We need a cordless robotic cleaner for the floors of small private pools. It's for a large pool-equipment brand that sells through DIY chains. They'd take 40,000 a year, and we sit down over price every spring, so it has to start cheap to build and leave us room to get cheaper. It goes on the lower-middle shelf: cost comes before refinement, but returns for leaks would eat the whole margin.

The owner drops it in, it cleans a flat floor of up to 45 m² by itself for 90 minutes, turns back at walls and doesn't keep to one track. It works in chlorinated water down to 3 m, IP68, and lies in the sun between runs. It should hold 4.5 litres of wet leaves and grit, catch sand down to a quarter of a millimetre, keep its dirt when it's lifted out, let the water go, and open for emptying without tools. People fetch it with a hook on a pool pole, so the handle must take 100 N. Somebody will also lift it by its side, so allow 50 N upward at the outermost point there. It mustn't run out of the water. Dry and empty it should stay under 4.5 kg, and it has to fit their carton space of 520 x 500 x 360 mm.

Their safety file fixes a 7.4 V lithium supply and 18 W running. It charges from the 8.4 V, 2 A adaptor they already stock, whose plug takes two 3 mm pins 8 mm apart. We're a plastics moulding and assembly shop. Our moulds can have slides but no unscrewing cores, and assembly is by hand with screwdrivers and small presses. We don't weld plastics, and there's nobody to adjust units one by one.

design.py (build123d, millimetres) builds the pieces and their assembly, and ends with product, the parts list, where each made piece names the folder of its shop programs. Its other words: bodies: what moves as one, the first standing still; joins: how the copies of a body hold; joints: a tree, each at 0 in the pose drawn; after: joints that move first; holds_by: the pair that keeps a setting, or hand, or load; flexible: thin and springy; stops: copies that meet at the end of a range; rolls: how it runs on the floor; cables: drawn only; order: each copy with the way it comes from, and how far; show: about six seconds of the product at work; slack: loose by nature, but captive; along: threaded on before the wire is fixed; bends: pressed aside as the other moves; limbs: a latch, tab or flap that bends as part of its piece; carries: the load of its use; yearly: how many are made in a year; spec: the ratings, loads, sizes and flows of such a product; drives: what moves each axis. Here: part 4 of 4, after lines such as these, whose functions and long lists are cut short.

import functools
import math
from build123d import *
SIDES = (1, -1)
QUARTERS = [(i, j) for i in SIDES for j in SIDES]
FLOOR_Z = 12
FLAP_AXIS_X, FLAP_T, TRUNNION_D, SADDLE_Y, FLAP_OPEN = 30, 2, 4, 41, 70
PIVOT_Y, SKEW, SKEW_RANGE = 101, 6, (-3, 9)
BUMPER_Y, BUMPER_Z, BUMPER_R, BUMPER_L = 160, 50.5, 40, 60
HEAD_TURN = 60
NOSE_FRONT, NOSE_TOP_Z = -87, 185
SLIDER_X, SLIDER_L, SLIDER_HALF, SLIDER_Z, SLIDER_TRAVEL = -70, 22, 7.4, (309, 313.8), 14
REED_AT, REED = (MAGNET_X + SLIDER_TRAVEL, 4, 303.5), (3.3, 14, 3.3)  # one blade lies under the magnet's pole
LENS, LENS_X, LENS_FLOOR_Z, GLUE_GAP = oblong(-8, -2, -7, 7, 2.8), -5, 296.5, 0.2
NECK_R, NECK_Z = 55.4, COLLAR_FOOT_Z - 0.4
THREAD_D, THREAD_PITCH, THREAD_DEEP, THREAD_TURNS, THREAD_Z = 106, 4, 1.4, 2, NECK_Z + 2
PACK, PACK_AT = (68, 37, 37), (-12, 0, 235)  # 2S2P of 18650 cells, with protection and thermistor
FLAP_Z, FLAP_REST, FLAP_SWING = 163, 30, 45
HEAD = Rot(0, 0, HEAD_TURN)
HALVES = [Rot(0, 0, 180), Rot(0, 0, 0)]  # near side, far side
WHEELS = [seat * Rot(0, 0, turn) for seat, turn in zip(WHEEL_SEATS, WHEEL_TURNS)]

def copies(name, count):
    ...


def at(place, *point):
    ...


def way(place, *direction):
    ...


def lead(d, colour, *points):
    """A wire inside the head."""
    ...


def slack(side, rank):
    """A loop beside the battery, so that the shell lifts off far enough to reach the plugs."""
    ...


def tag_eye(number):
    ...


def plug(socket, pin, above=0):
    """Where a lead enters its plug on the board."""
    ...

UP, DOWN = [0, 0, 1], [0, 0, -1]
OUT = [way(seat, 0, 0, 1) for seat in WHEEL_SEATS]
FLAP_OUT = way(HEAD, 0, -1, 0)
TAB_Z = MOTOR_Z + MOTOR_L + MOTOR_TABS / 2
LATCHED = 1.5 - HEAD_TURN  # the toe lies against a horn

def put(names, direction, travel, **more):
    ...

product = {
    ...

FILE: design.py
    # Supply: battery 7.4 V 5.2 Ah, 2.4 A running -> J1 -> fuse 5 A -> J2 -> motor -> MOSFET Q1 -> shunt -> minus; the controller reads the shunt through U3 (0.4 V an ampere), ramps the motor up and cuts it at a stall.
    # Logic: the reed switch (J5) or the adaptor feeds the 5 V 20 mA regulator and the controller, so in the pool the slider is the stop switch: without it Q1 has no gate voltage.
    # Inputs and lamp: both water contacts on J4, pulsed through a capacitor, so that no direct current eats them; the lamp on plug D3; the pack's thermistor on J1.
    # Charging: adaptor 8.4 V 2 A -> pins -> J3 -> MOSFETs Q2 and Q3, back to back -> fuse -> battery. The controller closes them only with the adaptor on and the pack at 0 to 45 C; the lamp blinks until it is full.
    "cables": [
        *[lead(1.6, colour, (0, side * 12, TAB_Z), (-14, side * 14, TAB_Z), (-25, side * 10, 220), plug("J2", k, 8), plug("J2", k)) for k, (side, colour) in enumerate(zip(SIDES, ("red", "black")))],
        lead(1.6, "red", (PACK_AT[0] + PACK[0] / 2, 0, 251), (30, -6, 247), (28, -22, 238), (11, -27, 227), (-15, -27, 223), (-26, -17, 214), plug("J1", 0, 14), plug("J1", 0)),
        lead(1.6, "black", (PACK_AT[0] - PACK[0] / 2, 0, 251), (-51, -4, 245), (-50.5, -8, 231), (-37, -12, 217), plug("J1", 1, 14), plug("J1", 1)),
        lead(1, "white", (PACK_AT[0], -PACK[1] / 2, 256), (-14, -25, 253), (-24, -27, 240), (-28, -24, 218), plug("J1", 2, 14), plug("J1", 2)),
        lead(1.3, "red", tag_eye(2), (18, 10, 275), (10, 20, 273), (2, 25, 266), *slack(1, 0), plug("J3", 0, 14), plug("J3", 0)),
        lead(1.3, "black", tag_eye(3), (24, -2, 275), (23, 8, 274), (16, 19, 272), (6, 26, 266), *slack(1, 1), plug("J3", 1, 14), plug("J3", 1)),
        *[lead(1, "yellow", (REED_AT[0], REED_AT[1] + side * (REED[1] / 2 - 1), REED_AT[2] - REED[2]), (-41 - k, 12 - 7 * k, 291), (-39 - k, 20 - 2 * k, 279), (-29 - 2 * k, 26, 269),
               *slack(1, 2 + k), plug("J5", k, 14), plug("J5", k)) for k, side in enumerate(SIDES)],
        *[lead(1, "blue", tag_eye(k), (-27, side * 23, 282), (-22, side * 28, 270), *slack(side, 3 + side), plug("J4", 2 * k, 14), plug("J4", 2 * k)) for k, side in enumerate(SIDES)],
        *[lead(1, "green", (LENS_X + side, 0, LENS_FLOOR_Z - 7), (LENS_X - 2 + side, -8, 281), (-6 + side, -24 - k, 269), *slack(-1, k), plug("D3", k, 14), plug("D3", k)) for k, side in enumerate(SIDES)],
    ],
    "spec": {"grams": 3900,
             "size": [None, None, 320], "volts": 7.4, "watts": 18, "ip": 68, "run_hours": 1.5,
             "loads": [{"on": "Head shell-1", "newtons": 100, "way": UP, "at": at(HEAD, -85, 0, 292)},
                       {"on": "Bumper-2", "newtons": 50, "way": UP, "at": [0, BUMPER_Y + BUMPER_L / 2, BUMPER_Z]}, {"in": "Head shell-1", "bar": 0.3}],  # 3 m of water press from outside
             "flows": [{"of": "water", "bar": 0.1, "in": [0, 0, FLOOR_Z + 4], "out": at(HEAD, NOSE_FRONT + 5, 0, 158), "open": {"mouth": FLAP_OPEN}, "bore": 10}]},
    "order": [
        {"put": ["Base-1"]},
        put("Stub axle-1", OUT[0], 25), put("Stub axle-2", OUT[1], 25), put("Grip marker-1", DOWN, 60),
        put(copies("Squeegee", 4), DOWN, 12), put(copies("Roller", 4), DOWN, 30),
        *[put(f"Roller pin-{k}", [0, j, 0], 25) for k, (_, j) in enumerate(QUARTERS, 1)],
        put("Drain flap-1", [-1, 0, -1], 30, path=[[0, 0, -6], [-45, 0, 0]]),
        {"group": "strainer", "steps": [{"put": ["Drain mesh-1"]}, put("Drain plate-1", [-1, 0, 0], 5), put("Drain lip-1", DOWN, 45)]},
        put("@strainer", UP, 70), put("Mouth flap-1", UP, 100), put(copies("Trim weight", 2), UP, 110),
        put(copies("Wide washer", 6), UP, 100), put(copies("Base screw", 6), UP, 100),
        put("Rear axle-1", OUT[2], 300), put("Locking pin-1", UP, 40),
        {"group": "filter", "steps": [{"put": ["Filter mesh-1"]}, put("Filter frame-1", UP, 60)]},  # frame and drain plate are moulded onto their meshes
        put("@filter", UP, 70),
        {"group": "shell", "steps": [
            {"put": ["Head shell-1"]},
            *[step for k, name in enumerate((*copies("Water contact", 2), *copies("Charging pin", 2)), 1) for step in (
                {"group": f"pin {k}", "steps": [{"put": [name]}, put(f"Pin seal-{k}", DOWN, 15)]}, put(f"@pin {k}", UP, 30))],
            put(copies("Pin nut", 8)[:4], DOWN, 130), put(copies("Solder tag", 4), DOWN, 130), put(copies("Pin nut", 8)[4:], DOWN, 130), put("Lens-1", UP, 15),
            put("Lamp-1", DOWN, 140), put("Reed switch-1", DOWN, 140),
            {"group": "switch", "steps": [{"put": ["Slider-1"]}, put("Magnet-1", DOWN, 8)]},
            put("@switch", UP, 15), put("Top strip-1", UP, 30), put(copies("Strip screw", 2), UP, 30), put("Port cap-1", UP, 25)]},
        {"group": "drive", "steps": [{"put": ["Motor mount-1"]}, put(["Motor-1", "Motor shaft-1"], UP, 30), put(copies("Motor washer", 2), DOWN, 12), put(copies("Motor screw", 2), DOWN, 12)]},
        {"group": "head", "steps": [
            {"put": ["Motor plate-1"]}, put("Shaft seal-1", UP, 15), put("Head weight-1", UP, 15), put(copies("Weight screw", 4), UP, 20),
            put("@drive", UP, 30), put("Board-1", UP, 60), put(copies("Board screw", 2), UP, 60),
            put("Battery cradle-1", UP, 70), put(copies("Cradle screw", 4), UP, 80), put("Battery-1", UP, 20), put("Battery pad-1", UP, 10),
            put("Main seal-1", UP, 110), put(copies("Screw seal", 6), UP, 20), put("@shell", UP, 120), put(copies("Shell screw", 6), DOWN, 25),  # the leads are plugged in first
            put("Impeller-1", DOWN, 15), put("Impeller clip-1", DOWN, 12, path=[way(HEAD, -5, 0, 0), [0, 0, -12]]), put("Volute-1", DOWN, 30), put(copies("Volute screw", 5), DOWN, 25),
            put("Side flap-1", FLAP_OUT, 25), put("Flap pin-1", FLAP_OUT, 45)]},
        {"group": "cover", "steps": [
            {"put": ["Top cover-1"]}, put(copies("Fin deck", 2), UP, 20), put(copies("Stop horn", 2), UP, 30), put(copies("Cover screw", 6), DOWN, 60),
            put("Smoothing ring-1", UP, 15), put("@head", UP, 70), put("Screw plate-1", DOWN, 70, path=[[0, 0, -3 * THREAD_PITCH], [0, 0, -60]], lead=THREAD_PITCH, at=[0, 0, NECK_Z])]},
        put("@cover", UP, 90),
        *[step for k, half in enumerate(HALVES, 1) for step in (put(f"Side latch-{k}", way(half, 0, 1, 0), 35), put(f"Bumper-{k}", UP, 20, path=[[0, 0, 18], way(half, 0, 30, 0)]))],
        *[put(f"Latch pin-{k}", [i, 0, 0], 50) for k, (i, _) in enumerate(QUARTERS, 1)],
        *[step for k, (place, out) in enumerate(zip(WHEELS, OUT), 1) for step in (
            put(f"Wheel washer-{k}", out, 45), put(f"Wheel-{k}", out, 45), put(f"Wheel clip-{k}", out, 20, path=[way(place, -13, 0, 0), way(place, 0, 0, 20)]), put(f"Wheel disc-{k}", out, 20))],
    ],
    "show": [
        {"move": {"switch": SLIDER_TRAVEL}, "seconds": 0.5}, {"light": True, "seconds": 0.2},
        {"move": {"pump": 1440, "mouth": 60, "flap": FLAP_SWING, "swivel": 90}, "seconds": 0.8},
        {"move": {"pump": 2160, "flap": 0, "swivel": LATCHED + 180}, "seconds": 0.4},
        {"move": {"pump": 5040, "roll": -300}, "seconds": 1.5, "steady": True},
        {"move": {"pump": 5760, "flap": FLAP_SWING}, "seconds": 0.4},
        {"move": {"pump": 7200, "swivel": 320 - HEAD_TURN}, "seconds": 0.8},
        {"move": {"pump": 7920, "flap": 0, "swivel": LATCHED + 360, "skew": SKEW_RANGE[0] - SKEW}, "seconds": 0.4},
        {"move": {"pump": 10800, "roll": 0}, "seconds": 1.5, "steady": True},
    ],
}
